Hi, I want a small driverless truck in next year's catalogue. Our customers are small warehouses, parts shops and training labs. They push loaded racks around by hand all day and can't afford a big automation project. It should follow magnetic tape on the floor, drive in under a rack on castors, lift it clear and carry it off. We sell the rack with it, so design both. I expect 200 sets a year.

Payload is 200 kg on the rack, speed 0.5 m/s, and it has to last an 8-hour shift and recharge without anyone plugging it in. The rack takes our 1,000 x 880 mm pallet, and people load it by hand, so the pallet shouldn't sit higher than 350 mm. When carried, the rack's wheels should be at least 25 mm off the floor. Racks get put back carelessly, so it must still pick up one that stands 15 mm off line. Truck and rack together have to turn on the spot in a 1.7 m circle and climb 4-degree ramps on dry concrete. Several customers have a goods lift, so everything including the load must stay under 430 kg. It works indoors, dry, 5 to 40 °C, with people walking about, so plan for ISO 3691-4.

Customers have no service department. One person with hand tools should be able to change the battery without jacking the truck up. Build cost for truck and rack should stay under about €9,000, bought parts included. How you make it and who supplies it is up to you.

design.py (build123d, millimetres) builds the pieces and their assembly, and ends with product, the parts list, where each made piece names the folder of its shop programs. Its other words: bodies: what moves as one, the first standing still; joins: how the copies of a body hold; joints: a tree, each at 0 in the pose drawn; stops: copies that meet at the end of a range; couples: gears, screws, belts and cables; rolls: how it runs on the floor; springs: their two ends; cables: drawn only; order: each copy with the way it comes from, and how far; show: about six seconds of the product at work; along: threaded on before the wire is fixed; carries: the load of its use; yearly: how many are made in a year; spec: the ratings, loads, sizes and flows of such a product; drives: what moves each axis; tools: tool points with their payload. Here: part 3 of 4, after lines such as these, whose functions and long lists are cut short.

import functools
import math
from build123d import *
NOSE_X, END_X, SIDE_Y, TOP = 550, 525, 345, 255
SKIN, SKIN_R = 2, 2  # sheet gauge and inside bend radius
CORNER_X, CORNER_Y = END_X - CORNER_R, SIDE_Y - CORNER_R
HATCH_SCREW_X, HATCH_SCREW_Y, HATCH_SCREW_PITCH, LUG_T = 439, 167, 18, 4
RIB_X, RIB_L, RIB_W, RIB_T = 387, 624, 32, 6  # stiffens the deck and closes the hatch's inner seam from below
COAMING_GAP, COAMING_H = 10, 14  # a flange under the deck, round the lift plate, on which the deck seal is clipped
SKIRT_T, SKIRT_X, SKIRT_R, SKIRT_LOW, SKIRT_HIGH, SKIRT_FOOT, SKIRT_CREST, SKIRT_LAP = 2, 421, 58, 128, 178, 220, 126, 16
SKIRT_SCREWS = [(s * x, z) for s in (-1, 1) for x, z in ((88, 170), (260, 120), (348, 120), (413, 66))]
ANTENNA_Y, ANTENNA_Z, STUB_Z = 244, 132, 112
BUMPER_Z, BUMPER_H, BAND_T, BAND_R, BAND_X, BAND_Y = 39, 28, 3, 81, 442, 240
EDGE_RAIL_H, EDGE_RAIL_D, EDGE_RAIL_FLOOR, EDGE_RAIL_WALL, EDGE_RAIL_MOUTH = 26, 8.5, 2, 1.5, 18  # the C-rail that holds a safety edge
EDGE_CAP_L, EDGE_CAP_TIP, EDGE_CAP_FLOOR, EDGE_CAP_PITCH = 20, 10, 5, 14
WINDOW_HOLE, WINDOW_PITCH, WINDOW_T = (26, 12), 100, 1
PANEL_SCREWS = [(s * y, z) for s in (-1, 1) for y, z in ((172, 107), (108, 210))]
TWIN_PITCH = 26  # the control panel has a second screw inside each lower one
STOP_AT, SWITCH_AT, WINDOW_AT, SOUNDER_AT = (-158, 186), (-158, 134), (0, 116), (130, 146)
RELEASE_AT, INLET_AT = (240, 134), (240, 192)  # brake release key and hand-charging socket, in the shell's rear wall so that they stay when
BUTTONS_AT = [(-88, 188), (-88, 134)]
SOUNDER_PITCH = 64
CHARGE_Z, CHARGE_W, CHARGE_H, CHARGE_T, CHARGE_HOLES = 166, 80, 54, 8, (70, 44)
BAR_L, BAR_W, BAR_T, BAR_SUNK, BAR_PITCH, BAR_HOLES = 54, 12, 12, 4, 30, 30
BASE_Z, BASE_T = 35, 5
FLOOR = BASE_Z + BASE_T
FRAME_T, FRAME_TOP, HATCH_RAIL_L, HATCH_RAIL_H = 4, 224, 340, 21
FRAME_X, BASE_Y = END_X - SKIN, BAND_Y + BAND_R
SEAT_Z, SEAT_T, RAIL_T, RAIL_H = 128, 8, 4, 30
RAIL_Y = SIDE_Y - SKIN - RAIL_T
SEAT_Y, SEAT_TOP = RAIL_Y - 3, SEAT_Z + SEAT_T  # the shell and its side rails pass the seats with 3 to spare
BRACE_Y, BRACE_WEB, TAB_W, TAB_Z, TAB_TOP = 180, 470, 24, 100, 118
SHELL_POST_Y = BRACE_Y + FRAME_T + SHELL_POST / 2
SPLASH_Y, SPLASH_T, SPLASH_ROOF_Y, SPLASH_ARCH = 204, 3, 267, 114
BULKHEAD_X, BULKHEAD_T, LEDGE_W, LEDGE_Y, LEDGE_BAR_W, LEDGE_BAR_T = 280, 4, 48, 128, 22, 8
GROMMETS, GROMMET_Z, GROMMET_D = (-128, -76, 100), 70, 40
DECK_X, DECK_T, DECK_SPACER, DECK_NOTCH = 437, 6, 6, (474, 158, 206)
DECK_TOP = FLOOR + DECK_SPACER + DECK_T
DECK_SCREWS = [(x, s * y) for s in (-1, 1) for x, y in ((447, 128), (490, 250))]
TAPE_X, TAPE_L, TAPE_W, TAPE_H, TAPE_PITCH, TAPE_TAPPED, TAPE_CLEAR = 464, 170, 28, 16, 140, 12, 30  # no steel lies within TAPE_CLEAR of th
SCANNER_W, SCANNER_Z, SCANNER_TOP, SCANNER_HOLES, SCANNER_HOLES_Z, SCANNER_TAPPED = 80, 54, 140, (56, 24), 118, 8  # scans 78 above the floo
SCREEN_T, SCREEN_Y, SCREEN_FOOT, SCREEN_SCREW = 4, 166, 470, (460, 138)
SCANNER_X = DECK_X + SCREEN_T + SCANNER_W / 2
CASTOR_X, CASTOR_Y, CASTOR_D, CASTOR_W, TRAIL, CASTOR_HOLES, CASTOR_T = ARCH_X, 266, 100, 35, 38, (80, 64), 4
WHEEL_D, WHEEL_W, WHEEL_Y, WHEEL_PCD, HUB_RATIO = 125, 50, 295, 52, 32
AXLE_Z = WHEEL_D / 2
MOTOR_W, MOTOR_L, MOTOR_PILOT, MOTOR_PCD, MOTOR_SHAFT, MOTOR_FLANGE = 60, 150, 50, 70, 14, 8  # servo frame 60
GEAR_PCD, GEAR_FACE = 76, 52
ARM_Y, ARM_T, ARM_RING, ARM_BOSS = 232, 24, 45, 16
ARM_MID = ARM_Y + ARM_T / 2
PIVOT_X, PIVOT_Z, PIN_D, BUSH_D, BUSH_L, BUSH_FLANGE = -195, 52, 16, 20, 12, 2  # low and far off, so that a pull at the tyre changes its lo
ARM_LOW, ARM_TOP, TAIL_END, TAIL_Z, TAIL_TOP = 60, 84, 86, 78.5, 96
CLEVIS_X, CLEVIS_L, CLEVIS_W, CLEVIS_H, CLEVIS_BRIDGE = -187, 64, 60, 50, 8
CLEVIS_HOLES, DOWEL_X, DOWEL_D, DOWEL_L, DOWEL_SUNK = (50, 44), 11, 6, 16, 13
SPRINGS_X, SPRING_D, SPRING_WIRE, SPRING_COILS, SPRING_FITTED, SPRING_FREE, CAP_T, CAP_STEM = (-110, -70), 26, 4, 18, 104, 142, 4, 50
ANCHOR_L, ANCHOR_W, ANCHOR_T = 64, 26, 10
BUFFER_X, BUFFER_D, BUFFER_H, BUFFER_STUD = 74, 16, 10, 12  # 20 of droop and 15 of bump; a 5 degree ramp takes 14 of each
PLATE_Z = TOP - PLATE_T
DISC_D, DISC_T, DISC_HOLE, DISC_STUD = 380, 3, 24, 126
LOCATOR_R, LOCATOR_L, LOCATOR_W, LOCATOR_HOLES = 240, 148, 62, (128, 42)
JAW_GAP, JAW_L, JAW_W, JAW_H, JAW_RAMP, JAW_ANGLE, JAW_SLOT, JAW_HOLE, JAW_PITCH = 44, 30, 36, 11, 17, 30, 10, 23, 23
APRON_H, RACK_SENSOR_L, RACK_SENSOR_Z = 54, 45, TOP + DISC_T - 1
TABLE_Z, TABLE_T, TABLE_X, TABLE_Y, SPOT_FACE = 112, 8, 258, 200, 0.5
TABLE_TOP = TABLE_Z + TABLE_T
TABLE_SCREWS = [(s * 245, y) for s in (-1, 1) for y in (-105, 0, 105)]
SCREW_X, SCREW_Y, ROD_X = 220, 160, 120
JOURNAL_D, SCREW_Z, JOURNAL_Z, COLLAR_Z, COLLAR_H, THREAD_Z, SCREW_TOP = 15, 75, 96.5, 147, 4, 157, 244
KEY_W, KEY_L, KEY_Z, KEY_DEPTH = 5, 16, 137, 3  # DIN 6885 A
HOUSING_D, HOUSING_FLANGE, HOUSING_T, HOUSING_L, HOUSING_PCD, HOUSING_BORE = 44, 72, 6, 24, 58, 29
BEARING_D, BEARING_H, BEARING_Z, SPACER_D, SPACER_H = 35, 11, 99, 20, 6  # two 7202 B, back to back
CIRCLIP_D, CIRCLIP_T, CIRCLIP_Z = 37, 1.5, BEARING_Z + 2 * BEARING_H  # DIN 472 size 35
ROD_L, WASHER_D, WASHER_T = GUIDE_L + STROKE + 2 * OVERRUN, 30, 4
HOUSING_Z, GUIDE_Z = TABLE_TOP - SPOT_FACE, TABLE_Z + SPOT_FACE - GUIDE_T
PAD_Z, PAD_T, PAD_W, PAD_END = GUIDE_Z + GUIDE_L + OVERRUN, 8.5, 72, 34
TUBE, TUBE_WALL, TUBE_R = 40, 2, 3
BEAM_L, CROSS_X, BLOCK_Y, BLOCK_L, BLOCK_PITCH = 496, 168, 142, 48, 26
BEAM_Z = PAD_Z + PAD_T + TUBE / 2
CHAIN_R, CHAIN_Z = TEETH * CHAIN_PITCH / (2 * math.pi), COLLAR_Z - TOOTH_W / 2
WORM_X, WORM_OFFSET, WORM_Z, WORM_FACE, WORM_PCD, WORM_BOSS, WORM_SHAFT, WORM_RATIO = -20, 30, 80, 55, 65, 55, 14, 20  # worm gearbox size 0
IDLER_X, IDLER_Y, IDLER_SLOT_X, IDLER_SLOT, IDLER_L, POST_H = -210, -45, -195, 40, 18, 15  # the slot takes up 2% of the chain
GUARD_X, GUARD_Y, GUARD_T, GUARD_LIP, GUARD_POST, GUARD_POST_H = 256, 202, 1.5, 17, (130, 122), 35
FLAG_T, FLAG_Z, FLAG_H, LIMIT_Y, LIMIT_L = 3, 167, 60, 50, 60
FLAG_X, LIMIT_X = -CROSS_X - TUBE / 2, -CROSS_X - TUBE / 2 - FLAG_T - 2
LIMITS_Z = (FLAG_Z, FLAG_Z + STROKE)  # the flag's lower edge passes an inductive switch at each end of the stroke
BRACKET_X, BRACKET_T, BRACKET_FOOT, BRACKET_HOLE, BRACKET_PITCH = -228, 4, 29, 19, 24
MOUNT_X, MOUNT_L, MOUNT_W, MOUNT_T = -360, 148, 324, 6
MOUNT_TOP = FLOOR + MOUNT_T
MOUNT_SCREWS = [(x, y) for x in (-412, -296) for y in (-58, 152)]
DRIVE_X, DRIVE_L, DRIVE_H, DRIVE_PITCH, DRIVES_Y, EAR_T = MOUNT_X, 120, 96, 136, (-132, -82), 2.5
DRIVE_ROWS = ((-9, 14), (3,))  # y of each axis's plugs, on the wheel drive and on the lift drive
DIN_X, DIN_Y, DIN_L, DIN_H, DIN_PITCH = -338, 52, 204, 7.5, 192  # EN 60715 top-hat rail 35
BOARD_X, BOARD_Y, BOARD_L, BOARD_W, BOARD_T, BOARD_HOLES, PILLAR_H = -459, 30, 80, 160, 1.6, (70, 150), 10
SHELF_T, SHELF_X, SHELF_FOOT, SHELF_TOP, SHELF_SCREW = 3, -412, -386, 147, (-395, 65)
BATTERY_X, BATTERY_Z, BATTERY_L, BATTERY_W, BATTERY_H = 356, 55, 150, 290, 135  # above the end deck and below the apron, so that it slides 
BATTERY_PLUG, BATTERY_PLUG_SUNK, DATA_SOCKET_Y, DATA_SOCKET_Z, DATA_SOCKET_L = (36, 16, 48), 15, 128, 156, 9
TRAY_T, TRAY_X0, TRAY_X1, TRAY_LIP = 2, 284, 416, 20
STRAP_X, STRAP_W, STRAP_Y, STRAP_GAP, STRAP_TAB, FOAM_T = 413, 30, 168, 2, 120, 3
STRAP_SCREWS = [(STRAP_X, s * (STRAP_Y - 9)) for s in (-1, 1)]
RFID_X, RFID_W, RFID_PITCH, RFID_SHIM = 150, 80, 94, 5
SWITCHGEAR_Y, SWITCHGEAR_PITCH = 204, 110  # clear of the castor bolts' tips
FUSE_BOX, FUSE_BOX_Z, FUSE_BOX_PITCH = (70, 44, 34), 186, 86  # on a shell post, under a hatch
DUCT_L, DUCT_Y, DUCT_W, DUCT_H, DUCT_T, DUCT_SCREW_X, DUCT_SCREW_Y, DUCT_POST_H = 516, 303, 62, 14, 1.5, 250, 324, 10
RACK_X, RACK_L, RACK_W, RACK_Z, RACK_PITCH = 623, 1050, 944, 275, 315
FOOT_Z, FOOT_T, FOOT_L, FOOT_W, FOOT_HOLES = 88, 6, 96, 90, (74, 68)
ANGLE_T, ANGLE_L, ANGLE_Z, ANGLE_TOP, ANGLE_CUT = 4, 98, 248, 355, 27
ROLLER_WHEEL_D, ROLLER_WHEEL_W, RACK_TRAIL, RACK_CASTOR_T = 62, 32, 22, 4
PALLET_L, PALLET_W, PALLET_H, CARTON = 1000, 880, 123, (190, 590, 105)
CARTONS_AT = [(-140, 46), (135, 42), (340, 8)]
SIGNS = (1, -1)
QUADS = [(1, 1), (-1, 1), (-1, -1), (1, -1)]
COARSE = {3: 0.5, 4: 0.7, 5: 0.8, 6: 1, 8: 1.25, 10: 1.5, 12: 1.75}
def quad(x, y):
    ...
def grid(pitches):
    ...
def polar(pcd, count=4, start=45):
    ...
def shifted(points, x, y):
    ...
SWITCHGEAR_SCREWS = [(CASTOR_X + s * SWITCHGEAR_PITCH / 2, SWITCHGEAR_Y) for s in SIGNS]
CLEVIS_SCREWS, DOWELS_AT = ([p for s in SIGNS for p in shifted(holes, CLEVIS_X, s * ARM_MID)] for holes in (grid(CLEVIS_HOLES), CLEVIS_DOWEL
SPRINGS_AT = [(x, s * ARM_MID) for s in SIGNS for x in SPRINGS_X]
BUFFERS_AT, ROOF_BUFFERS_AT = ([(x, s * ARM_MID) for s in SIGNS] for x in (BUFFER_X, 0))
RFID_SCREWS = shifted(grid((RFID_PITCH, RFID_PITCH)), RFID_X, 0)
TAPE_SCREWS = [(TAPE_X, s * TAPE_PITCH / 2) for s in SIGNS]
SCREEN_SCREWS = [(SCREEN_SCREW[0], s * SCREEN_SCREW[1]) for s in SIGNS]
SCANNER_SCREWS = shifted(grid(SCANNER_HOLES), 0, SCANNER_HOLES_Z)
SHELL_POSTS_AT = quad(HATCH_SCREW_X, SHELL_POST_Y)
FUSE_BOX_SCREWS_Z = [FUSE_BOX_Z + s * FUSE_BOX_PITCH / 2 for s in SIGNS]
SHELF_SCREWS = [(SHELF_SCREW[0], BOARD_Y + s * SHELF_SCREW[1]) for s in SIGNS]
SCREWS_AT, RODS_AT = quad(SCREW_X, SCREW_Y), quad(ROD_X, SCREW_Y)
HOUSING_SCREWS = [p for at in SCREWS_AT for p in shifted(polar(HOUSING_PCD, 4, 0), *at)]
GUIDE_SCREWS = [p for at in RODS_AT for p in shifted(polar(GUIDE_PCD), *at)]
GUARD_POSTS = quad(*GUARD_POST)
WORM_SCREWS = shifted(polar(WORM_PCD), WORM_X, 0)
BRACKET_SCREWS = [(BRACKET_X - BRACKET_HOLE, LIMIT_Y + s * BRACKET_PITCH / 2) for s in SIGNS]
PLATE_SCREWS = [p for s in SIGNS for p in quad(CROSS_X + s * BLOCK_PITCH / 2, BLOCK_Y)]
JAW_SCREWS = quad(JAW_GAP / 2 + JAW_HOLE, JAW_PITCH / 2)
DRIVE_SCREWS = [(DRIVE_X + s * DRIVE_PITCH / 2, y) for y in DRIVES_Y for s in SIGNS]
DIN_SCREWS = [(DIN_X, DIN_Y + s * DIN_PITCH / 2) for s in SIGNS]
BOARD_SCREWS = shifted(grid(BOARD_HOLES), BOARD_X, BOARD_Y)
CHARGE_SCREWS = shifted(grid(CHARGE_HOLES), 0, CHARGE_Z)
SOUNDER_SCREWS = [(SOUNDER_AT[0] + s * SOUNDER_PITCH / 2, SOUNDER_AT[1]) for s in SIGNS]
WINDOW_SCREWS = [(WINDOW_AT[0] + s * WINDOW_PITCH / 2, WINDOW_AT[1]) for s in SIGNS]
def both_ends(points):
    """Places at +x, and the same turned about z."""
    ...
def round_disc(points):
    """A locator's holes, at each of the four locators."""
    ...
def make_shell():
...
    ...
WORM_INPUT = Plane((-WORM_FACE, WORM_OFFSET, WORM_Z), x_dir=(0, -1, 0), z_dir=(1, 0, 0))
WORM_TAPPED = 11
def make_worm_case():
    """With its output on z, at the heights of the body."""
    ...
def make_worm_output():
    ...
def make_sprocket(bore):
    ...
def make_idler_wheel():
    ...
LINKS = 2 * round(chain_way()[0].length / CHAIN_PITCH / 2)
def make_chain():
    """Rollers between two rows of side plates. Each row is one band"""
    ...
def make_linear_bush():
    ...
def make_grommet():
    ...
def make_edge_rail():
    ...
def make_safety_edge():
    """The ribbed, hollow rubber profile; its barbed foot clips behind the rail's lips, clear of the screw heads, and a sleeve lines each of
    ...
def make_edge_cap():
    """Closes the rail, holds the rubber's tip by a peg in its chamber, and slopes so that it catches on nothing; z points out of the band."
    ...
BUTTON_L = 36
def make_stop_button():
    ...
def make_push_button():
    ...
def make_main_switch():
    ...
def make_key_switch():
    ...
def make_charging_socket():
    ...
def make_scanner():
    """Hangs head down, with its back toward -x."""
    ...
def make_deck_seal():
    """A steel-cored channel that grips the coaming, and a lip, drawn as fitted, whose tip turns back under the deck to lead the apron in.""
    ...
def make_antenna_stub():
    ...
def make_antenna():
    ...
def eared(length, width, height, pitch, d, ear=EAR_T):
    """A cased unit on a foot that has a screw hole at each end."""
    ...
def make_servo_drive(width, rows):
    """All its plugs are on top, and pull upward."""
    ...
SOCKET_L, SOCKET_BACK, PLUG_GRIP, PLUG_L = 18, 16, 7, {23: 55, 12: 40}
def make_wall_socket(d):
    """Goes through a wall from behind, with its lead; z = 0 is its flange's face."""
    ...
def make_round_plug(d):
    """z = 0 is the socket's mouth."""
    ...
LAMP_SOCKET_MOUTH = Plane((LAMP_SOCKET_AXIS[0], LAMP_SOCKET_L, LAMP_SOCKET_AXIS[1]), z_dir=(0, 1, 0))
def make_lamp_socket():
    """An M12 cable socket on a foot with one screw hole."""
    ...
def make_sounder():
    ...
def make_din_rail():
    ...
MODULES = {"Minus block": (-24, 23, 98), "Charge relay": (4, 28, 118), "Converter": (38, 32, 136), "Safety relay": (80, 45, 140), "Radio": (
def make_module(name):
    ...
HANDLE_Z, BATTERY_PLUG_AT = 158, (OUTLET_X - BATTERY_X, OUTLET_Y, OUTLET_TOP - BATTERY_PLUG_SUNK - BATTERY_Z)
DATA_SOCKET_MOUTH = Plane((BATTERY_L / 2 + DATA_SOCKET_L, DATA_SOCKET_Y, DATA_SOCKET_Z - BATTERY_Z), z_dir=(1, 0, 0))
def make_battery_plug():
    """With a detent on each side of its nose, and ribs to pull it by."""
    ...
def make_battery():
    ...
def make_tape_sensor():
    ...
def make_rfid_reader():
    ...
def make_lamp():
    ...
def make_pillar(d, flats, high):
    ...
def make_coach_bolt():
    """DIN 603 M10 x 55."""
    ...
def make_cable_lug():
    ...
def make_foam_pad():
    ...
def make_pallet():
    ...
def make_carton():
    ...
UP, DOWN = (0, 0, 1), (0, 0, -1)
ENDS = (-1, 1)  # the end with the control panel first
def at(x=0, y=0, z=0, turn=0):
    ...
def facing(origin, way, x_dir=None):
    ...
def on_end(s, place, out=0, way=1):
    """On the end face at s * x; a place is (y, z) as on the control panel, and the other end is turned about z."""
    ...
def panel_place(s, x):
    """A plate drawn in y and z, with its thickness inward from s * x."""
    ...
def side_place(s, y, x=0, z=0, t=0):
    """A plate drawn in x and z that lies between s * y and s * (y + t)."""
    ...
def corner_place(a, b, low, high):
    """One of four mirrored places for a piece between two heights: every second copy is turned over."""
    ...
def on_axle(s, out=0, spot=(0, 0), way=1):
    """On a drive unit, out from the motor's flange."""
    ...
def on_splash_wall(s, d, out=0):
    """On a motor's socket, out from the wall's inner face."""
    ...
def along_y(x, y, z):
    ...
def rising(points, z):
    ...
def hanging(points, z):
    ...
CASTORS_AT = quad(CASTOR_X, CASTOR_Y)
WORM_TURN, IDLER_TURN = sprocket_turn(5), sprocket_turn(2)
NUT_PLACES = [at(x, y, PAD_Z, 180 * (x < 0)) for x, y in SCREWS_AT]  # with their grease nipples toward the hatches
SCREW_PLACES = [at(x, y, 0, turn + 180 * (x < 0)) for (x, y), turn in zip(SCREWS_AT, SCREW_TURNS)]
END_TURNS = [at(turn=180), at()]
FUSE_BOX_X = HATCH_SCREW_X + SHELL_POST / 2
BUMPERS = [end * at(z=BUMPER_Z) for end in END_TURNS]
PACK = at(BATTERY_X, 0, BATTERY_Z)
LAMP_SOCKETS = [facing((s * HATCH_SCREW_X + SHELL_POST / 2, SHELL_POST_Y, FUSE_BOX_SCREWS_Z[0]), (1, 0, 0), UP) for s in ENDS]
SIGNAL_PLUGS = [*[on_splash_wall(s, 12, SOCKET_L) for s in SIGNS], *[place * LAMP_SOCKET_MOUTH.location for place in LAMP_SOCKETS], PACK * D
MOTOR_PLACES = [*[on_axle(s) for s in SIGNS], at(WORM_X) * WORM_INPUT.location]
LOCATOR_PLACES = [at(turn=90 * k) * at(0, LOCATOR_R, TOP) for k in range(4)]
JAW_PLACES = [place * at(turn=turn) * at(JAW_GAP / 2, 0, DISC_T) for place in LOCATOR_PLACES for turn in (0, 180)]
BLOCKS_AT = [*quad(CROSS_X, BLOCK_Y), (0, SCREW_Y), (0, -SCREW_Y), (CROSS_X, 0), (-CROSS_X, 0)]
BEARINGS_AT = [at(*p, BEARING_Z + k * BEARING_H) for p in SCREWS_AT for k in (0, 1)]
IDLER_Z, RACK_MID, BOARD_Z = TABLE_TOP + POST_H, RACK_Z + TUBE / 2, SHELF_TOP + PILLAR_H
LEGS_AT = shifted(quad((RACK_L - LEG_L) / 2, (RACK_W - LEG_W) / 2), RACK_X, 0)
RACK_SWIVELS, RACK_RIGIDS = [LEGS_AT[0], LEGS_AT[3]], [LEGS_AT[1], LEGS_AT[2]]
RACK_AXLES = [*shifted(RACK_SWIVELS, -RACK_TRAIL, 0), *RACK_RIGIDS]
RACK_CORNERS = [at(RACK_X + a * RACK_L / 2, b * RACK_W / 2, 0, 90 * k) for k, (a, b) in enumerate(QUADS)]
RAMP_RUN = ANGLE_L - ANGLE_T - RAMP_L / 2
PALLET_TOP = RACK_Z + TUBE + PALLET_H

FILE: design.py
PANEL_NUTS = [*[(-1, p) for p in (STOP_AT, SWITCH_AT, *BUTTONS_AT)], *[(1, p) for p in (STOP_AT, RELEASE_AT, INLET_AT)]]
BARS_AT, BAR_BACK = [(0, CHARGE_Z + s * BAR_PITCH / 2) for s in SIGNS], CHARGE_T - BAR_SUNK
ANTENNAS_AT = [(ANTENNA_Y, ANTENNA_Z), (-ANTENNA_Y, STUB_Z)]
# The spring rods, and the screws in the drive units, the lift gear, the clevises, the bumpers and the castors, go in with medium thread locker.
SCREW_SIZES = {
    "Castor bolt": "ISO4762 M8x12", "Clevis screw": "ISO4762 M5x55", "Hub gear screw": "ISO4762 M5x30", "Motor screw": "ISO4762 M5x16",
    "Wheel screw": "ISO4762 M6x16", "Table screw": "ISO4762 M8x20", "Housing screw": "ISO4762 M6x14", "Bush screw": "ISO4762 M5x16", "Reducer screw": "ISO4762 M6x16",
    "Washer screw": "ISO7380 M8x16", "Rod screw": "ISO4762 M8x20", "Nut screw": "ISO4762 M6x16", "Shaft screw": "ISO7380 M6x12", "Bracket screw": "ISO4762 M5x10",
    "Plate screw": "ISO10642 M6x16", "Locator screw": "ISO7380 M5x8", "Jaw screw": "ISO4762 M4x16", "Skirt screw": "ISO7380 M4x8", "Hatch screw": "ISO7380 M4x6",
    "Panel screw": "ISO7380 M4x6", "Block screw": "ISO7380 M3x16", "Bar screw": "ISO7380 M4x10", "Terminal screw": "ISO7380 M4x8", "Sounder screw": "ISO7380 M3x8", "Mount screw": "ISO4762 M4x10",
    "Drive screw": "ISO4762 M4x8", "Rail screw": "ISO7380 M4x6", "Board screw": "ISO7380 M3x6", "Strap screw": "ISO4762 M5x10", "Sensor screw": "ISO10642 M4x16",
    "Reader screw": "ISO4762 M4x12", "Switchgear screw": "ISO4762 M5x8", "Guard screw": "ISO7380 M5x8", "Tray screw": "ISO7380 M5x8", "Rack bolt": "ISO7380 M6x10",
    "Deck screw": "ISO10642 M4x16", "Scanner screw": "ISO7380 M5x10", "Foot screw": "ISO4762 M5x10", "Shell screw": "ISO10642 M4x12", "Shelf screw": "ISO4762 M4x8",
    "Edge screw": "ISO7380 M4x6", "Edge cap screw": "ISO7380 M4x8", "Window screw": "ISO7380 M3x8", "Socket screw": "ISO4762 M5x8"}


def copies(piece, places):
    return [place * piece for place in places]


def screws(name, places):
    return copies(make_screw(SCREW_SIZES[name]), places)


if __name__ == "__main__":
    assembly = Compound(children=[
        *copies(make_base_plate(), [at(z=BASE_Z)]),  # Base plate
        *copies(make_wheel_well(), [corner_place(a, b, FLOOR, SEAT_Z) for a, b in QUADS]),  # Wheel well
        *copies(make_castor_seat(), [corner_place(a, b, SEAT_Z, SEAT_TOP) for a, b in QUADS]),  # Castor seat
        *copies(make_bulkhead(), END_TURNS),  # Bulkhead
        *copies(make_ledge_bar(), [at(z=TABLE_Z - BULKHEAD_T - LEDGE_BAR_T, turn=turn) for turn in (180, 0)]),  # Ledge bar
        *copies(make_splash_wall(), [at(), at(turn=180)]),  # Splash wall
        *copies(make_end_brace(), [at(turn=90 * (1 - a)) * side_place(a * b, BRACE_Y, t=FRAME_T) for a, b in QUADS]),  # End brace
        *copies(make_panel_tab(), [panel_place(1, FRAME_X) * at(y) for y, _ in LOWER_PANEL_SCREWS]),  # Panel tab
        *copies(make_twin_tab(), [panel_place(-1, FRAME_X) * at(s * (LOWER_PANEL_SCREWS[1][0] - TWIN_PITCH / 2)) for s in SIGNS]),  # Twin tab
        *copies(make_spring_anchor(), [at(sum(SPRINGS_X) / 2, s * ARM_MID, BASE_Z - ANCHOR_T) for s in SIGNS]),  # Spring anchor
        *copies(make_shell_post(), rising(SHELL_POSTS_AT, 0)),  # Shell post
        *copies(make_battery_tray(), [at()]),  # Battery tray
        *copies(make_bumper_band(), BUMPERS),  # Bumper band
        *copies(make_edge_rail(), BUMPERS),  # Edge rail
        *screws("Edge screw", [end * p.offset(EDGE_RAIL_FLOOR).location for end in BUMPERS for p in EDGE_SCREWS]),  # Edge screw
        *copies(make_safety_edge(), BUMPERS),  # Safety edge
        *copies(make_edge_cap(), [end * facing((BAND_X, s * BAND_SIDE, 0), (0, s, 0), (1, 0, 0)) for end in BUMPERS for s in SIGNS]),  # Edge cap
        *screws("Edge cap screw", [end * p.offset(EDGE_CAP_FLOOR).location for end in BUMPERS for p in EDGE_CAP_SCREWS]),  # Edge cap screw
        *copies(make_grommet(), [facing((-BULKHEAD_X, y, GROMMET_Z), (1, 0, 0)) for y in GROMMETS]),  # Grommet
        *copies(make_wall_socket(23), [on_splash_wall(s, 23) for s in SIGNS]),  # Motor socket

        *copies(make_nut(23, 27, 5), [on_splash_wall(s, 23, SPLASH_T) for s in SIGNS]),  # Motor socket nut
        *copies(make_round_plug(23), [on_splash_wall(s, 23, SOCKET_L) for s in SIGNS]),  # Motor plug
        *copies(make_wall_socket(12), [on_splash_wall(s, 12) for s in SIGNS]),  # Encoder socket
        *copies(make_nut(12, 18, 6), [on_splash_wall(s, 12, SPLASH_T) for s in SIGNS]),  # Encoder socket nut
        *copies(make_lamp_socket(), LAMP_SOCKETS),  # Lamp socket
        *screws("Socket screw", [place * at(z=EAR_T) for place in LAMP_SOCKETS]),  # Socket screw
        *copies(make_round_plug(12), SIGNAL_PLUGS),  # Signal plug

        *copies(make_castor_plate(104, 86, CASTOR_T, CASTOR_HOLES, 8, 64), rising(CASTORS_AT, SEAT_Z)),  # Castor plate
        *copies(make_castor_fork(SEAT_Z - CASTOR_T - 5, 64, TRAIL, CASTOR_D, CASTOR_W), rising(CASTORS_AT, 0)),  # Castor fork
        *copies(make_castor_axle(CASTOR_W), [along_y(x + TRAIL, y, CASTOR_D / 2) for x, y in CASTORS_AT]),  # Castor axle
        *copies(make_castor_wheel(CASTOR_D, CASTOR_W), [along_y(x + TRAIL, y, CASTOR_D / 2) for x, y in CASTORS_AT]),  # Castor wheel
        *screws("Castor bolt", hanging([p for c in CASTORS_AT for p in shifted(grid(CASTOR_HOLES), *c)], SEAT_Z - CASTOR_T)),  # Castor bolt

        *copies(make_clevis(), [at(CLEVIS_X, s * ARM_MID, FLOOR) for s in SIGNS]),  # Clevis
        *copies(barrel((0, 0), (DOWEL_D, 0, 0.6), (DOWEL_D, DOWEL_L, 0.6), (0, DOWEL_L)), rising(DOWELS_AT, BASE_Z)),  # Clevis dowel
        *screws("Clevis screw", rising(CLEVIS_SCREWS, FLOOR + CLEVIS_H)),  # Clevis screw
        *copies(make_pivot_pin(), [facing((PIVOT_X, s * (ARM_MID + CLEVIS_W / 2), PIVOT_Z), (0, s, 0)) for s in SIGNS]),  # Pivot pin
        *copies(make_e_clip(), [facing((PIVOT_X, s * (ARM_MID + CLEVIS_W / 2 - PIN_GROOVE), PIVOT_Z), (0, -s, 0), (-s, 0, 0)) for s in SIGNS]),  # Pin clip
        *copies(make_swing_arm(), [side_place(s, ARM_Y, z=AXLE_Z, t=ARM_T) for s in SIGNS]),  # Swing arm
        *copies(make_pivot_bush(), [facing((PIVOT_X, s * ARM_MID + k * ARM_T / 2, PIVOT_Z), (0, k, 0)) for s in SIGNS for k in SIGNS]),  # Pivot bush
        *copies(make_buffer(), [*hanging(ROOF_BUFFERS_AT, SEAT_TOP - SPLASH_T), *rising(BUFFERS_AT, FLOOR)]),  # Buffer
        *copies(make_nut(5, 8, 4.7, 1.5), [*rising(ROOF_BUFFERS_AT, SEAT_TOP), *hanging(BUFFERS_AT, BASE_Z)]),  # Buffer nut
        *copies(make_spring_rod(), rising(SPRINGS_AT, BASE_Z)),  # Spring rod
        *copies(make_spring(), rising(SPRINGS_AT, ARM_TOP)),  # Spring
        *copies(make_spring_cap(), rising(SPRINGS_AT, ARM_TOP + SPRING_FITTED)),  # Spring cap
        *copies(make_nut(12, 18, 10.8, 3.6), rising(SPRINGS_AT, ARM_TOP + SPRING_FITTED + CAP_T)),  # Spring nut
        *copies(make_servo_case(), MOTOR_PLACES),  # Servo motor
        *copies(make_servo_shaft(), MOTOR_PLACES),  # Servo shaft
        *screws("Motor screw", [m * p for m in MOTOR_PLACES for p in hanging(polar(MOTOR_PCD), -MOTOR_FLANGE)]),  # Motor screw
        *copies(make_hub_gear_case(), [on_axle(s) for s in SIGNS]),  # Hub gear case
        *copies(make_gear_input(10, 56), [on_axle(s) for s in SIGNS]),  # Hub gear input
        *copies(make_hub_gear_output(), [on_axle(s) for s in SIGNS]),  # Hub gear output
        *screws("Hub gear screw", [on_axle(s, 0, p, -1) for s in SIGNS for p in polar(GEAR_PCD, 4, 0)]),  # Hub gear screw
        *copies(make_wheel_centre(), [on_axle(s, WHEEL_Y - ARM_Y) for s in SIGNS]),  # Wheel centre
        *copies(make_tyre(), [on_axle(s, WHEEL_Y - ARM_Y) for s in SIGNS]),  # Tyre
        *screws("Wheel screw", [on_axle(s, HUB_FACE + WHEEL_WEB_T, p) for s in SIGNS for p in polar(WHEEL_PCD, 6, 0)]),  # Wheel screw

        *copies(make_lift_table(), [at(z=TABLE_Z)]),  # Lift table
        *screws("Table screw", rising(TABLE_SCREWS, TABLE_TOP)),  # Table screw
        *copies(make_bearing_housing(), rising(SCREWS_AT, HOUSING_Z)),  # Bearing housing
        *screws("Housing screw", rising(HOUSING_SCREWS, HOUSING_Z + HOUSING_T)),  # Housing screw
        *copies(ring(BEARING_D, 22.6, 0, BEARING_H), BEARINGS_AT),  # Screw bearing outer
        *copies(ring(22.5, JOURNAL_D, 0, BEARING_H), BEARINGS_AT),  # Screw bearing inner
        *copies(make_circlip(), rising(SCREWS_AT, CIRCLIP_Z)),  # Bearing circlip
        *copies(make_bearing_spacer(), [at(*p, z) for p in SCREWS_AT for z in (CIRCLIP_Z, BEARING_Z - SPACER_H)]),  # Bearing spacer
        *copies(make_lift_screw(), SCREW_PLACES),  # Lift screw
        *copies(make_key(), [p * facing((JOURNAL_D / 2 - KEY_DEPTH, 0, KEY_Z), (1, 0, 0), UP) for p in SCREW_PLACES]),  # Key
        *copies(make_sprocket(JOURNAL_D), [p * at(z=COLLAR_Z) for p in SCREW_PLACES]),  # Sprocket
        *copies(make_sprocket(WORM_SHAFT), [at(WORM_X, 0, COLLAR_Z, WORM_TURN)]),  # Drive sprocket
        *copies(ring(18, 6.4, 0, 1.6), [at(WORM_X, 0, COLLAR_Z)]),  # Shaft washer
        *screws("Shaft screw", [at(WORM_X, 0, COLLAR_Z + 1.6)]),  # Shaft screw
        *copies(make_nut(12, 18, 10.8, 3.6), hanging(SCREWS_AT, BEARING_Z - SPACER_H)),  # Screw locknut
        *copies(make_worm_case(), [at(WORM_X)]),  # Worm gear case
        *copies(make_gear_input(16, WORM_FACE + 25), MOTOR_PLACES[2:]),  # Worm gear input
        *copies(make_worm_output(), [at(WORM_X, turn=WORM_TURN)]),  # Worm gear output
        *screws("Reducer screw", rising(WORM_SCREWS, TABLE_TOP)),  # Reducer screw
        *copies(make_chain(), [at(z=CHAIN_Z)]),  # Chain
        *copies(make_idler_post(), [at(IDLER_X, IDLER_Y, TABLE_TOP)]),  # Idler post
        *copies(ring(22, 10.2, 0, IDLER_L), [at(IDLER_X, IDLER_Y, IDLER_Z)]),  # Idler hub
        *copies(make_idler_wheel(), [at(IDLER_X, IDLER_Y, CHAIN_Z, IDLER_TURN)]),  # Idler wheel
        *copies(make_coach_bolt(), hanging([(IDLER_X, IDLER_Y)], TABLE_Z)),  # Idler bolt
        *copies(ring(20, 10.5, 0, 2), [at(IDLER_X, IDLER_Y, IDLER_Z + IDLER_L)]),  # Idler washer
        *copies(make_nut(10, 16, 8.4, 3), [at(IDLER_X, IDLER_Y, IDLER_Z + IDLER_L + 2)]),  # Idler nut
        *copies(make_linear_bush(), rising(RODS_AT, GUIDE_Z)),  # Linear bush
        *screws("Bush screw", hanging(GUIDE_SCREWS, GUIDE_Z)),  # Bush screw
        *copies(make_pillar(5, 8, GUARD_POST_H), rising(GUARD_POSTS, TABLE_TOP)),  # Guard post
        *copies(make_chain_guard(), [at(z=TABLE_TOP + GUARD_POST_H)]),  # Chain guard
        *screws("Guard screw", rising(GUARD_POSTS, TABLE_TOP + GUARD_POST_H + GUARD_T)),  # Guard screw
        *copies(make_limit_bracket(), [at(BRACKET_X, LIMIT_Y, TABLE_TOP)]),  # Limit bracket
        *screws("Bracket screw", rising(BRACKET_SCREWS, TABLE_TOP + BRACKET_T)),  # Bracket screw
        *copies(barrel((0, 0), (12, 0, 0.5), (12, LIMIT_L, 1), (0, LIMIT_L)), [facing((LIMIT_X, LIMIT_Y, z), (-1, 0, 0)) for z in LIMITS_Z]),  # Limit switch
        *copies(make_nut(12, 18, 6), [facing((x, LIMIT_Y, z), (1, 0, 0), (0, 1, 0)) for z in LIMITS_Z for x in (BRACKET_X, BRACKET_X - BRACKET_T - 6)]),  # Limit nut

        *copies(make_lift_nut(), NUT_PLACES),  # Lift nut
        *copies(make_grease_nipple(), [place * facing(NIPPLE_AT, (1, 0, 0), (0, 1, 0)) for place in NUT_PLACES]),  # Grease nipple
        *copies(make_guide_rod(), rising(RODS_AT, PAD_Z)),  # Guide rod
        *copies(make_end_washer(), hanging(RODS_AT, PAD_Z - ROD_L)),  # End washer
        *screws("Washer screw", hanging(RODS_AT, PAD_Z - ROD_L - WASHER_T)),  # Washer screw
        *copies(make_carrier_beam(), [at(0, s * SCREW_Y, BEAM_Z) for s in SIGNS]),  # Carrier beam
        *copies(make_carrier_tie(), [at(s * CROSS_X, 0, BEAM_Z, 90) for s in ENDS]),  # Carrier tie
        *copies(make_nut_pad(), NUT_PLACES),  # Nut pad
        *copies(make_plate_block(), [at(x, y, BEAM_Z + TUBE / 2, 90 * (y == 0)) for x, y in BLOCKS_AT]),  # Plate block
        *copies(make_limit_flag(), [facing((FLAG_X, LIMIT_Y, FLAG_Z + FLAG_H / 2), (-1, 0, 0), (0, 1, 0))]),  # Limit flag
        *screws("Nut screw", rising([p for s in SCREWS_AT for p in shifted(NUT_SCREWS, *s)], PAD_Z + PAD_T)),  # Nut screw
        *screws("Rod screw", rising(RODS_AT, PAD_Z + PAD_T)),  # Rod screw
        *copies(make_lift_plate(), [at(z=PLATE_Z)]),  # Lift plate
        *copies(make_apron(), [at(z=PLATE_Z - APRON_H, turn=turn) for turn in (180, 0)]),  # Apron
        *screws("Plate screw", rising(PLATE_SCREWS, TOP)),  # Plate screw
        *copies(barrel((0, 0), (12, 0, 0.5), (12, RACK_SENSOR_L, 1), (0, RACK_SENSOR_L)), hanging([(0, 0)], RACK_SENSOR_Z)),  # Rack sensor
        *copies(make_nut(12, 18, 6), hanging([(0, 0)], PLATE_Z)),  # Sensor nut
        *copies(make_disc(), [at(z=TOP)]),  # Disc
        *copies(barrel((0, 0), (4, 0), (4, 15, 0.4), (0, 15)), hanging(quad(DISC_STUD, DISC_STUD), TOP + DISC_T)),  # Disc stud
        *copies(make_nut(4, 7, 3.2, 1.8), hanging(quad(DISC_STUD, DISC_STUD), PLATE_Z)),  # Disc nut
        *copies(make_locator_base(), LOCATOR_PLACES),  # Locator base
        *screws("Locator screw", rising(round_disc(grid(LOCATOR_HOLES)), TOP + DISC_T)),  # Locator screw
        *copies(make_locator_jaw(), JAW_PLACES),  # Locator jaw
        *screws("Jaw screw", rising(round_disc(JAW_SCREWS), TOP + DISC_T + JAW_H - JAW_SINK)),  # Jaw screw

        *copies(make_mounting_plate(), [at(MOUNT_X, 0, FLOOR)]),  # Mounting plate
        *screws("Mount screw", rising(MOUNT_SCREWS, MOUNT_TOP)),  # Mount screw
        *copies(make_servo_drive(46, DRIVE_ROWS[0]), [at(DRIVE_X, DRIVES_Y[0], MOUNT_TOP)]),  # Wheel drive
        *copies(make_servo_drive(32, DRIVE_ROWS[1]), [at(DRIVE_X, DRIVES_Y[1], MOUNT_TOP)]),  # Lift drive
        *screws("Drive screw", rising(DRIVE_SCREWS, MOUNT_TOP + EAR_T)),  # Drive screw
        *copies(make_din_rail(), [at(DIN_X, DIN_Y, MOUNT_TOP)]),  # Top-hat rail
        *screws("Rail screw", rising(DIN_SCREWS, MOUNT_TOP + 1)),  # Rail screw
        at(DIN_X, MODULES["Minus block"][0], MOUNT_TOP) * make_module("Minus block"),  # Minus block-1
        at(DIN_X, MODULES["Charge relay"][0], MOUNT_TOP) * make_module("Charge relay"),  # Charge relay-1
        at(DIN_X, MODULES["Converter"][0], MOUNT_TOP) * make_module("Converter"),  # Converter-1
        at(DIN_X, MODULES["Safety relay"][0], MOUNT_TOP) * make_module("Safety relay"),  # Safety relay-1
        at(DIN_X, MODULES["Radio"][0], MOUNT_TOP) * make_module("Radio"),  # Radio-1
        *copies(make_board_shelf(), [at()]),  # Board shelf
        *screws("Shelf screw", rising(SHELF_SCREWS, MOUNT_TOP + SHELF_T)),  # Shelf screw
        *copies(make_pillar(3, 5.5, PILLAR_H), rising(BOARD_SCREWS, SHELF_TOP)),  # Board pillar
        *copies(make_control_board(), [at(BOARD_X, BOARD_Y, BOARD_Z)]),  # Control board
        *screws("Board screw", rising(BOARD_SCREWS, BOARD_Z + BOARD_T)),  # Board screw
        *copies(eared(90, 44, 46, SWITCHGEAR_PITCH, 5), [at(-CASTOR_X, -SWITCHGEAR_Y, SEAT_TOP)]),  # Contactor
        *copies(eared(*FUSE_BOX, FUSE_BOX_PITCH, 5), [facing((-FUSE_BOX_X, -SHELL_POST_Y, FUSE_BOX_Z), (-1, 0, 0), UP)]),  # Plus block
        *copies(eared(*FUSE_BOX, FUSE_BOX_PITCH, 5), [facing((FUSE_BOX_X, -SHELL_POST_Y, FUSE_BOX_Z), (1, 0, 0), UP)]),  # Main fuse
        *screws("Switchgear screw", [*rising([(-x, -y) for x, y in SWITCHGEAR_SCREWS], SEAT_TOP + EAR_T), *[facing((s * (FUSE_BOX_X + EAR_T), -SHELL_POST_Y, z), (s, 0, 0)) for s in ENDS for z in FUSE_BOX_SCREWS_Z]]),  # Switchgear screw
        *copies(make_pillar(5, 8, DUCT_POST_H), rising(quad(DUCT_SCREW_X, DUCT_SCREW_Y), SEAT_TOP)),  # Tray post
        *copies(make_cable_tray(), [at(z=SEAT_TOP + DUCT_POST_H, turn=turn) for turn in (0, 180)]),  # Cable tray
        *screws("Tray screw", rising(quad(DUCT_SCREW_X, DUCT_SCREW_Y), SEAT_TOP + DUCT_POST_H + DUCT_T)),  # Tray screw
        *copies(make_battery(), [PACK]),  # Battery
        *copies(make_battery_plug(), [PACK * at(*BATTERY_PLUG_AT)]),  # Battery plug
        *copies(make_battery_strap(), [at()]),  # Battery strap
        *copies(make_foam_pad(), [at(STRAP_X, 0, BATTERY_Z + BATTERY_H + STRAP_GAP)]),  # Foam pad
        *copies(ring(10, 5.3, 0, 1), rising(STRAP_SCREWS, FLOOR + TRAY_T)),  # Strap washer
        *screws("Strap screw", rising(STRAP_SCREWS, FLOOR + TRAY_T + 1)),  # Strap screw
        *copies(ring(8, 4.3, 0, DECK_SPACER), rising(both_ends(DECK_SCREWS), FLOOR)),  # Deck spacer
        *copies(make_end_deck(), [end * at(z=FLOOR + DECK_SPACER) for end in END_TURNS]),  # End deck
        *screws("Deck screw", rising(both_ends(DECK_SCREWS), DECK_TOP)),  # Deck screw
        *copies(make_tape_sensor(), [end * at(TAPE_X, 0, FLOOR + DECK_SPACER) for end in END_TURNS]),  # Tape sensor
        *screws("Sensor screw", rising(both_ends(TAPE_SCREWS), DECK_TOP)),  # Sensor screw
        *copies(make_scanner_bracket(), END_TURNS),  # Scanner bracket
        *screws("Foot screw", rising(both_ends(SCREEN_SCREWS), DECK_TOP + SCREEN_T)),  # Foot screw
        *copies(make_scanner(), [end * at(SCANNER_X) for end in END_TURNS]),  # Scanner
        *screws("Scanner screw", [end * facing((DECK_X, *p), (-1, 0, 0)) for end in END_TURNS for p in SCANNER_SCREWS]),  # Scanner screw
        *copies(make_reader_frame(), [at(RFID_X, 0, FLOOR)]),  # Reader frame
        *copies(make_rfid_reader(), [at(RFID_X, 0, FLOOR + RFID_SHIM)]),  # RFID reader
        *screws("Reader screw", rising(RFID_SCREWS, FLOOR + RFID_SHIM + 3)),  # Reader screw

        *copies(make_control_panel(), [panel_place(-1, END_X)]),  # Control panel
        *copies(make_rear_panel(), [panel_place(1, END_X)]),  # Rear panel
        *screws("Panel screw", [*[on_end(s, p) for s in ENDS for p in PANEL_SCREWS], *[on_end(-1, p) for p in TWIN_SCREWS]]),  # Panel screw
        *copies(make_stop_button(), [on_end(s, STOP_AT) for s in ENDS]),  # Stop button
        *copies(make_main_switch(), [on_end(-1, SWITCH_AT)]),  # Main switch
        *copies(make_push_button(), [on_end(-1, p) for p in BUTTONS_AT]),  # Push button
        *copies(make_key_switch(), [on_end(1, RELEASE_AT)]),  # Brake release
        *copies(make_charging_socket(), [on_end(1, INLET_AT)]),  # Charging socket
        *copies(make_nut(22, 26, 5), [on_end(s, p, -SKIN, -1) for s, p in PANEL_NUTS]),  # Button nut
        *copies(make_status_window(), [on_end(s, WINDOW_AT, -SKIN, -1) for s in ENDS]),  # Status window
        *screws("Window screw", [on_end(s, p) for s in ENDS for p in WINDOW_SCREWS]),  # Window screw
        *copies(make_nut(3, 5.5, 2.4, 1.6), [on_end(s, p, -SKIN - WINDOW_T, -1) for s in ENDS for p in WINDOW_SCREWS]),  # Window nut
        *copies(make_sounder(), [on_end(-1, SOUNDER_AT, -SKIN, -1)]),  # Sounder
        *screws("Sounder screw", [on_end(-1, p) for p in SOUNDER_SCREWS]),  # Sounder screw
        *copies(make_charging_block(), [on_end(-1, (0, CHARGE_Z))]),  # Charging block
        *screws("Block screw", [on_end(-1, p, CHARGE_T) for p in CHARGE_SCREWS]),  # Block screw
        *copies(make_nut(3, 5.5, 2.4, 1.6), [on_end(-1, p, -SKIN, -1) for p in CHARGE_SCREWS]),  # Block nut
        *copies(make_charging_bar(), [on_end(-1, p, BAR_BACK) for p in BARS_AT]),  # Charging bar
        *screws("Bar screw", [on_end(-1, p, 0, -1) for p in shifted(grid((BAR_HOLES, BAR_PITCH)), 0, CHARGE_Z)]),  # Bar screw
        *copies(make_pillar(4, 7, TERMINAL_H), [on_end(-1, p, BAR_BACK, -1) for p in BARS_AT]),  # Terminal post
        *copies(make_cable_lug(), [on_end(-1, p, BAR_BACK - TERMINAL_H, -1) for p in BARS_AT]),  # Cable lug
        *screws("Terminal screw", [on_end(-1, p, BAR_BACK - TERMINAL_H - 1, -1) for p in BARS_AT]),  # Terminal screw

        *copies(make_shell(), [at()]),  # Shell
        *copies(make_shell_corner(), [at(a * CORNER_X, b * CORNER_Y, 0, 90 * k) for k, (a, b) in enumerate(QUADS)]),  # Shell corner
        *copies(make_hatch_lug(), [at(x, y, TOP - SKIN - LUG_T, 180 * (y < 0)) for x, y in quad(HATCH_SCREW_X, HATCH_SCREW_Y)]),  # Hatch lug
        *copies(make_deck_rib(), [at(s * RIB_X, 0, TOP - SKIN - RIB_T) for s in ENDS]),  # Deck rib
        *copies(make_side_rail(), [side_place(s, RAIL_Y, t=RAIL_T) for s in SIGNS]),  # Side rail
        *copies(make_coaming(), [end * at(z=TOP - SKIN - COAMING_H) for end in END_TURNS]),  # Coaming
        *copies(make_deck_seal(), [at(z=TOP - SKIN)]),  # Deck seal
        *screws("Shell screw", rising(SHELL_POSTS_AT, TOP - SKIN)),  # Shell screw
        *copies(make_antenna(), [on_end(-1, ANTENNAS_AT[0])]),  # Antenna
        *copies(make_antenna_stub(), [on_end(-1, ANTENNAS_AT[1])]),  # Stub antenna
        *copies(make_nut(6, 10, 3), [on_end(-1, p, -SKIN, -1) for p in ANTENNAS_AT]),  # Antenna nut
        *copies(make_skirt(), [side_place(s, SIDE_Y, t=SKIRT_T) for s in SIGNS]),  # Skirt
        *screws("Skirt screw", [facing((x, s * (SIDE_Y + SKIRT_T), z), (0, s, 0)) for s in SIGNS for x, z in SKIRT_SCREWS]),  # Skirt screw
        *copies(make_hatch(), END_TURNS),  # Hatch
        *copies(make_hatch_rail(), [panel_place(s, FRAME_X) for s in ENDS]),  # Hatch rail
        *copies(make_lamp(), [at(turn=turn) * BEVEL.offset(-SKIN).location for turn in (180, 0)]),  # Lamp
        *screws("Hatch screw", [at(s * x, y, TOP) for s in ENDS for x, y in HATCH_SCREWS]),  # Hatch screw

        *copies(make_rack_end_rail(), [at(RACK_X + s * (RACK_L - TUBE) / 2, 0, RACK_MID, 90) for s in ENDS]),  # Rack end rail

        *copies(make_rack_long_rail(), [at(RACK_X, k * (RACK_W - TUBE) / 2, RACK_MID) for k in (1, 0, -1)]),  # Rack long rail
        *copies(make_rack_cross_piece(), [at(RACK_X + k * RACK_PITCH, s * (CROSS_L + TUBE) / 2, RACK_MID, 90) for s in SIGNS for k in (-1, 0, 1)]),  # Rack cross piece
        *copies(make_rack_leg(), rising(LEGS_AT, FOOT_Z + FOOT_T)),  # Rack leg
        *copies(make_foot_plate(), rising(LEGS_AT, FOOT_Z)),  # Foot plate
        *copies(make_corner_guide(), [c * at(z=ANGLE_Z) for c in RACK_CORNERS]),  # Corner guide
        *copies(make_guide_ramp(), [c * p for c in RACK_CORNERS for p in (at(-RAMP_RUN, 0, RACK_Z + TUBE), at(0, -RAMP_RUN, RACK_Z + TUBE, -90))]),  # Guide ramp
        *copies(make_castor_plate(FOOT_L - 4, FOOT_W - 4, RACK_CASTOR_T, FOOT_HOLES, 6, 56), rising(RACK_SWIVELS, FOOT_Z)),  # Rack swivel plate
        *copies(make_castor_fork(FOOT_Z - RACK_CASTOR_T - 5, 56, RACK_TRAIL, ROLLER_WHEEL_D, ROLLER_WHEEL_W, True), [at(*p, 0, 180) for p in RACK_SWIVELS]),  # Rack swivel fork
        *copies(make_castor_axle(ROLLER_WHEEL_W), [along_y(*p, ROLLER_WHEEL_D / 2) for p in RACK_AXLES[:2]]),  # Rack swivel axle
        *copies(make_castor_wheel(ROLLER_WHEEL_D, ROLLER_WHEEL_W), [along_y(*p, ROLLER_WHEEL_D / 2) for p in RACK_AXLES[:2]]),  # Rack swivel wheel
        *copies(make_rigid_fork(), rising(RACK_RIGIDS, 0)),  # Rack rigid fork
        *copies(make_castor_axle(ROLLER_WHEEL_W), [along_y(*p, ROLLER_WHEEL_D / 2) for p in RACK_RIGIDS]),  # Rack rigid axle
        *copies(make_castor_wheel(ROLLER_WHEEL_D, ROLLER_WHEEL_W), [along_y(*p, ROLLER_WHEEL_D / 2) for p in RACK_RIGIDS]),  # Rack rigid wheel
        *screws("Rack bolt", hanging([p for leg in LEGS_AT for p in shifted(grid(FOOT_HOLES), *leg)], FOOT_Z - RACK_CASTOR_T)),  # Rack bolt
        *copies(make_pallet(), [at(RACK_X - 10, 0, RACK_Z + TUBE)]),  # Pallet
        *copies(make_carton(), [*rising(shifted(CARTONS_AT, RACK_X, 0), PALLET_TOP), at(RACK_X + 68, 115, PALLET_TOP + CARTON[2], 90)]),  # Carton
        *copies(barrel((0, 0), (30, 0), (30, 2), (0, 2)), [at(RACK_X + RFID_X)]),  # Station tag
    ])


# ======== Product

YELLOW, DARK, BLACK, ZINC = "#f5c400 paint", "#3c3f47 paint", "#1e1f22 paint", "zinc steel"
S235, DC01, FREE_CUTTING = "mild steel S235", "steel DC01", "free-cutting steel 11SMnPb30"
MADE = {
    "Base plate": (S235, DARK), "Wheel well": (S235, DARK), "Castor seat": (S235, DARK), "Bulkhead": (S235, DARK), "Side rail": (S235, YELLOW), "Panel tab": (S235, DARK),
    "End brace": (S235, DARK), "Bumper band": (S235, DARK), "Shell": (DC01, YELLOW), "Shell corner": (DC01, YELLOW), "Hatch lug": (S235, YELLOW), "Skirt": (DC01, DARK),
    "Hatch": (DC01, DARK), "Control panel": (DC01, DARK), "Rear panel": (DC01, DARK), "Charging block": ("acetal (POM)", "black plastic"), "Charging bar": ("brass C360", "brass"),
    "Clevis": (S235, "blackened steel"), "Pivot pin": ("alloy steel 42CrMo4", "blackened steel"), "Swing arm": (S235, ZINC), "Pivot bush": ("phosphor bronze", "bronze"),
    "Spring": ("spring steel", "blackened steel"), "Spring cap": (FREE_CUTTING, ZINC), "Lift table": (S235, ZINC), "Bearing housing": (FREE_CUTTING, "blackened steel"),
    "Lift screw": ("steel C45", "steel"), "Lift nut": ("phosphor bronze", "bronze"), "Guide rod": ("hardened shaft steel", "steel"), "End washer": (S235, ZINC),
    "Idler post": (FREE_CUTTING, ZINC), "Limit bracket": (S235, ZINC), "Carrier beam": (S235, BLACK), "Carrier tie": (S235, BLACK), "Nut pad": (S235, BLACK),
    "Plate block": (S235, BLACK), "Limit flag": (S235, BLACK), "Lift plate": (S235, BLACK), "Apron": (DC01, BLACK), "Disc": (S235, YELLOW),
    "Locator base": (S235, "blackened steel"), "Locator jaw": (S235, "blackened steel"), "Mounting plate": ("aluminium 5052-H32", "aluminium"), "Control board": ("FR4", "green plastic"),
    "Battery tray": (DC01, DARK), "Battery strap": (DC01, ZINC), "End deck": ("aluminium 5052-H32", BLACK), "Reader frame": ("acetal (POM)", "white plastic"),
    "Rack end rail": (S235, YELLOW), "Rack long rail": (S235, YELLOW), "Rack cross piece": (S235, YELLOW), "Rack leg": (S235, YELLOW), "Foot plate": (S235, YELLOW),
    "Corner guide": (S235, YELLOW), "Guide ramp": (S235, YELLOW), "Chain guard": (DC01, ZINC), "Ledge bar": (S235, DARK), "Hatch rail": (S235, DARK), "Cable tray": (DC01, ZINC), "Deck rib": (S235, YELLOW),
    "Splash wall": (S235, DARK), "Shell post": (S235, DARK), "Scanner bracket": ("aluminium 5052-H32", BLACK), "Board shelf": (S235, ZINC), "Bearing spacer": (FREE_CUTTING, "blackened steel"),
    "Spring anchor": (S235, DARK), "Spring rod": ("steel C45", "blackened steel"), "Coaming": (DC01, YELLOW), "Twin tab": (S235, DARK), "Status window": ("PC", "clear")}


def thread(d, start, end, male=False, pitch=None):
    return {"male": male, "d": d, "pitch": pitch or COARSE[d], "from": list(start), "to": list(end)}


def along_z(d, low, high, male=False, pitch=None, places=((0, 0),)):
    return [thread(d, (*p, low), (*p, high), male, pitch) for p in places]


def unit(name, finish, grams, material=None, **more):
    return {"bought": name, "finish": finish, "grams": grams, **({"material": material} if material else {}), **more}


CASTOR = "swivel plate castor 100 x 35, 200 kg"
SERVO = "servo motor 24 V 400 W, frame 60, 1.27 Nm, with encoder, spring brake and flying leads"
HUB_GEAR = "planetary hub reducer 32:1 with wheel bearing and lip seal"
WORM_GEAR = "worm gearbox size 030, 20:1, with output shaft"
DRIVE_WHEEL = "polyurethane drive wheel 125 x 50, 92 Shore A, 250 kg"
SCREW_BEARING = "sealed angular contact ball bearing 7202 B, 15 x 35 x 11, for mounting in pairs"
IDLER = "idler sprocket 06B z20 with ball bearing"
RACK_SWIVEL, RACK_RIGID = "low-built swivel castor 62 x 32 with polyamide wheel and brake, 150 kg, pedal within 80 of its swivel", "low-built fixed castor 62 x 32 with polyamide wheel, 150 kg"
BARREL_THREAD = along_z(22, -BUTTON_L, 0, True, 1)
SMA_THREAD = along_z(6, -10, 0, True, 0.75)
BOUGHT = {
    **{name: {"bought": size} for name, size in SCREW_SIZES.items()},
    **{name: {"bought": SCREW_SIZES[name], "finish": ZINC} for name in ("Plate screw", "Locator screw", "Jaw screw", "Skirt screw", "Hatch screw", "Panel screw", "Window screw", "Sounder screw")},
    **{name: {"bought": SCREW_SIZES[name], "finish": "stainless steel", "material": "stainless steel 304"} for name in ("Sensor screw", "Foot screw")},  # not magnetic
    "Clevis dowel": {"bought": f"ISO2338 {DOWEL_D}x{DOWEL_L}"}, "Sensor nut": {"bought": "ISO4035 M12x1"},
    "Pin clip": {"bought": "DIN6799 12"}, "Spring nut": {"bought": "ISO7040 M12"}, "Idler nut": {"bought": "ISO7040 M10"}, "Idler washer": {"bought": "ISO7089 M10"},
    "Screw locknut": {"bought": "ISO7040 M12"}, "Limit nut": {"bought": "ISO4035 M12x1"}, "Disc stud": {"bought": "STUD M4x15", "finish": YELLOW}, "Disc nut": {"bought": "ISO10511 M4"},
    "Window nut": {"bought": "ISO10511 M3"}, "Strap washer": {"bought": "ISO7089 M5"}, "Buffer nut": {"bought": "ISO7040 M5"}, "Block nut": {"bought": "ISO10511 M3"},
    "Shaft washer": unit("large washer DIN 9021 M6", ZINC, 3), "Idler bolt": unit("coach bolt DIN 603 M10x55", ZINC, 42, threads=along_z(10, -55, -29, True)),
    "Drive sprocket": unit("sprocket 06B z20, bore 14 with keyway", "blackened steel", 195),
    "Antenna nut": {"bought": "ISO4035 M6x0.75"}, "Screw bearing outer": unit(SCREW_BEARING, "steel", 29), "Screw bearing inner": unit(SCREW_BEARING, "steel", 16),
    "Bearing circlip": unit("internal circlip DIN 472 size 35", "blackened steel", 4, "spring steel", flexible=True), "Grease nipple": unit("grease nipple M5", ZINC, 2, threads=along_z(5, -5, 0, True)),
    "Key": unit("parallel key DIN 6885 A 5x5x16", "steel", 3), "Sprocket": unit("sprocket 06B z20, bore 15 with keyway", "blackened steel", 190),
    "Chain": unit(f"roller chain 06B, {LINKS} links", "steel", 950), "Idler hub": unit(IDLER, "steel", 40), "Idler wheel": unit(IDLER, "blackened steel", 130),
    "Linear bush": unit("flanged linear ball bearing LMF20LUU with wipers", "steel", 260),
    "Castor plate": unit(CASTOR, ZINC, 450), "Castor fork": unit(CASTOR, "blackened steel", 380), "Castor axle": unit(CASTOR, ZINC, 50), "Castor wheel": unit(CASTOR, "#8e9094 plastic", 900),
    "Buffer": unit("rubber buffer 16 x 10 with M5 stud", "black rubber", 5, "rubber NR", threads=along_z(5, -BUFFER_STUD, 0, True)),
    "Servo motor": unit(SERVO, "black paint", 1500), "Servo shaft": unit(SERVO, "steel", 400),
    "Hub gear case": unit(HUB_GEAR, "blackened steel", 1350, threads=along_z(5, ARM_T, ARM_T + 11, places=polar(GEAR_PCD, 4, 0))), "Hub gear input": unit(HUB_GEAR, "steel", 110),
    "Hub gear output": unit(HUB_GEAR, "steel", 600, threads=along_z(6, HUB_FACE - 10.5, HUB_FACE, places=polar(WHEEL_PCD, 6, 0))),
    "Wheel centre": unit(DRIVE_WHEEL, "steel", 1100), "Tyre": unit(DRIVE_WHEEL, "#c9b93a rubber", 260, "TPU"),
    "Worm gear case": unit(WORM_GEAR, "aluminium", 950, threads=[*along_z(6, TABLE_Z - WORM_TAPPED, TABLE_Z, places=polar(WORM_PCD)),
                                                              *[thread(5, *(WORM_INPUT.from_local_coords((*p, z)) for z in (0, 10))) for p in polar(MOTOR_PCD)]]),
    "Worm gear input": unit(WORM_GEAR, "steel", 130), "Worm gear output": unit(WORM_GEAR, "steel", 320, threads=along_z(6, COLLAR_Z - 16, COLLAR_Z - 0.5)),
    "Limit switch": unit("inductive limit switch M12, 24 V PNP", "chrome", 30, threads=along_z(12, 0, LIMIT_L, True, 1)),
    "Rack sensor": unit("inductive sensor M12, 4 mm, 24 V PNP", "black plastic", 25, threads=along_z(12, 0, RACK_SENSOR_L, True, 1)),
    "Scanner": unit("safety laser scanner 24 V 6 W, PL d, 3 m, with switched fields", "black plastic", 600, threads=[thread(5, (-SCANNER_W / 2, *p), (SCANNER_TAPPED - SCANNER_W / 2, *p)) for p in SCANNER_SCREWS]),
    "Deck seal": unit("clip-on edge seal for 2 mm sheet, steel-cored, with a flocked side lip", "black rubber", 350, "rubber EPDM"), "Deck spacer": unit("spacer sleeve 8 x 4.3 x 6", "aluminium", 1),
    "Safety edge": unit("rubber safety edge 28 high with clip foot and four-wire switching strip", "black rubber", 340, "rubber EPDM"),
    "Edge rail": unit("aluminium C-rail 26 x 8.5 for a safety edge, supplied bent and drilled", "black paint", 170, "aluminium 6063-T6"), "Edge cap": unit("screw-on end cap for a safety edge", "black plastic", 10, "PA6"),
    "Motor socket": unit("rear-mounted M23 socket, 30 A, for motor and brake", "chrome", 50, threads=along_z(23, 0, SOCKET_L, True, 1)), "Motor socket nut": unit("panel nut M23 x 1", "chrome", 7, threads=along_z(23, 0, 5, pitch=1)),
    "Motor plug": unit("keyed M23 plug, 30 A, for motor and brake", "chrome", 90, threads=along_z(23, -PLUG_GRIP, 0, pitch=1)),
    "Encoder socket": unit("rear-mounted M12 socket, shielded", "chrome", 15, threads=along_z(12, 0, SOCKET_L, True, 1)), "Encoder socket nut": {"bought": "ISO4035 M12x1"},
    "Signal plug": unit("keyed M12 plug", "black plastic", 15, threads=along_z(12, -PLUG_GRIP, 0, pitch=1)),
    "Lamp socket": unit("M12 cable socket with screw-on foot", "black plastic", 20, threads=[thread(12, LAMP_SOCKET_MOUTH.offset(-9).origin, LAMP_SOCKET_MOUTH.origin, True, 1)]),
    "Battery plug": unit("keyed two-pole battery plug 24 V 100 A for 16 mm2, touch-safe", "red plastic", 45, "PC"),
    "Grommet": unit("rubber grommet for a 40 hole", "black rubber", 6, "rubber EPDM"),
    "Wheel drive": unit("two-axis servo drive 24 V, 2 x 30 A, CANopen, safe torque off, brake outputs with a release input", "aluminium", 850),
    "Lift drive": unit("servo drive 24 V 30 A, CANopen, safe torque off, brake output", "aluminium", 520),
    "Top-hat rail": unit("top-hat rail EN 60715 35 x 7.5", ZINC, 70),
    "Plus block": unit("covered distribution block 80 A with 50 A and 25 A fuses", "red plastic", 130), "Minus block": unit("distribution block 80 A, clips on the rail", "blue plastic", 70),
    "Charge relay": unit("charging relay 24 V 30 A with a fused sense output, clips on the rail", "grey plastic", 130), "Converter": unit("DC converter 24 V to 24 V 60 W, clips on the rail", "grey plastic", 250),
    "Safety relay": unit("programmable safety relay 24 V, PL d, for scanners, stop buttons, four-wire edges, charging pilot and wheel speed, clips on the rail", "yellow plastic", 300),
    "Radio": unit("Wi-Fi bridge 24 V 2 W with 3.3 V serial port, clips on the rail", "dark grey plastic", 180),
    "Board pillar": unit("hexagon spacer M3 x 10, male and female", "brass", 2, threads=[*along_z(3, -5, 0, True), *along_z(3, PILLAR_H - 6, PILLAR_H)]),
    "Guard post": unit("hexagon spacer M5 x 35, male and female", ZINC, 15, threads=[*along_z(5, -7, 0, True), *along_z(5, GUARD_POST_H - 10, GUARD_POST_H)]),
    "Tray post": unit("hexagon spacer M5 x 10, male and female", ZINC, 5, threads=[*along_z(5, -7, 0, True), *along_z(5, DUCT_POST_H - 8, DUCT_POST_H)]),
    "Terminal post": unit("hexagon spacer M4 x 10, male and female", "brass", 3, threads=[*along_z(4, -6, 0, True), *along_z(4, TERMINAL_H - 8, TERMINAL_H)]),
    "Cable lug": unit("ring terminal M4 for 6 mm2", "copper", 3), "Foam pad": unit("self-adhesive foam pad 28 x 270 x 3", "black rubber", 4, "foam"),
    "Contactor": unit("DC contactor 24 V 100 A", "black plastic", 350), "Main fuse": unit("covered fuse box with 63 A, 30 A and 5 A fuses and a minus stud", "black plastic", 160),
    "Battery": unit("LiFePO4 battery pack 24 V 40 Ah with handle, BMS protection, thermistor and RS485", "#27508f paint", 11000, threads=[thread(12, DATA_SOCKET_MOUTH.offset(-DATA_SOCKET_L).origin, DATA_SOCKET_MOUTH.origin, True, 1)]),
    "Tape sensor": unit("magnetic tape sensor 24 V, RS485", "aluminium", 200, threads=along_z(4, -TAPE_TAPPED, 0, places=shifted(TAPE_SCREWS, -TAPE_X, 0))), "RFID reader": unit("RFID reader 24 V, RS485", "dark grey plastic", 220),
    "Stop button": unit("emergency stop button 22 mm, two break contacts in a plug-on block", "#e8282d plastic", 45, threads=BARREL_THREAD),
    "Main switch": unit("rotary switch 22 mm, 24 V 6 A", "#5a1f24 plastic", 35, threads=BARREL_THREAD),
    "Push button": unit("metal push button 22 mm, 24 V, two make contacts", "chrome", 30, threads=BARREL_THREAD),
    "Button nut": unit("panel nut M22 x 1", "chrome", 6, threads=along_z(22, 0, 5, pitch=1)),
    "Brake release": unit("key switch 22 mm, 24 V 6 A, one make and one break contact", "chrome", 45, threads=BARREL_THREAD),
    "Charging socket": unit("charging socket 22 mm, 24 V, two 30 A poles and a pilot contact that the plug opens, with cap", "black plastic", 40, threads=BARREL_THREAD),
    "Sounder": unit("sounder 24 V 1 W", "black plastic", 50, threads=along_z(3, 0, 6, places=[(s * SOUNDER_PITCH / 2, 0) for s in SIGNS])),
    "Antenna": unit("elbow antenna 2.4 GHz on an SMA bulkhead socket", "black plastic", 20, threads=SMA_THREAD),
    "Stub antenna": unit("stub antenna 2.4 GHz on an SMA bulkhead socket", "black plastic", 10, threads=SMA_THREAD),
    "Lamp": unit("LED signal bar 24 V 3 W with smoked lens, self-adhesive", "#25272c plastic", 70),
    "Rack swivel plate": unit(RACK_SWIVEL, "blackened steel", 220), "Rack swivel fork": unit(RACK_SWIVEL, "blackened steel", 260), "Rack swivel axle": unit(RACK_SWIVEL, ZINC, 45),
    "Rack swivel wheel": unit(RACK_SWIVEL, "#8f2a35 plastic", 150), "Rack rigid fork": unit(RACK_RIGID, "blackened steel", 340), "Rack rigid axle": unit(RACK_RIGID, ZINC, 45),
    "Rack rigid wheel": unit(RACK_RIGID, "#8f2a35 plastic", 150),
    "Pallet": unit("plywood pallet 1000 x 880", "pine", 12000, "pine", prop=True), "Carton": unit("carton", "#b98a4e paint", 400, "card", prop=True),
    "Station tag": unit("RFID floor tag 30", "black plastic", 2, prop=True)}
PIECES = {**{name: {"folder": name.lower().replace(" ", "_"), "material": material, "finish": finish} for name, (material, finish) in MADE.items()}, **BOUGHT}
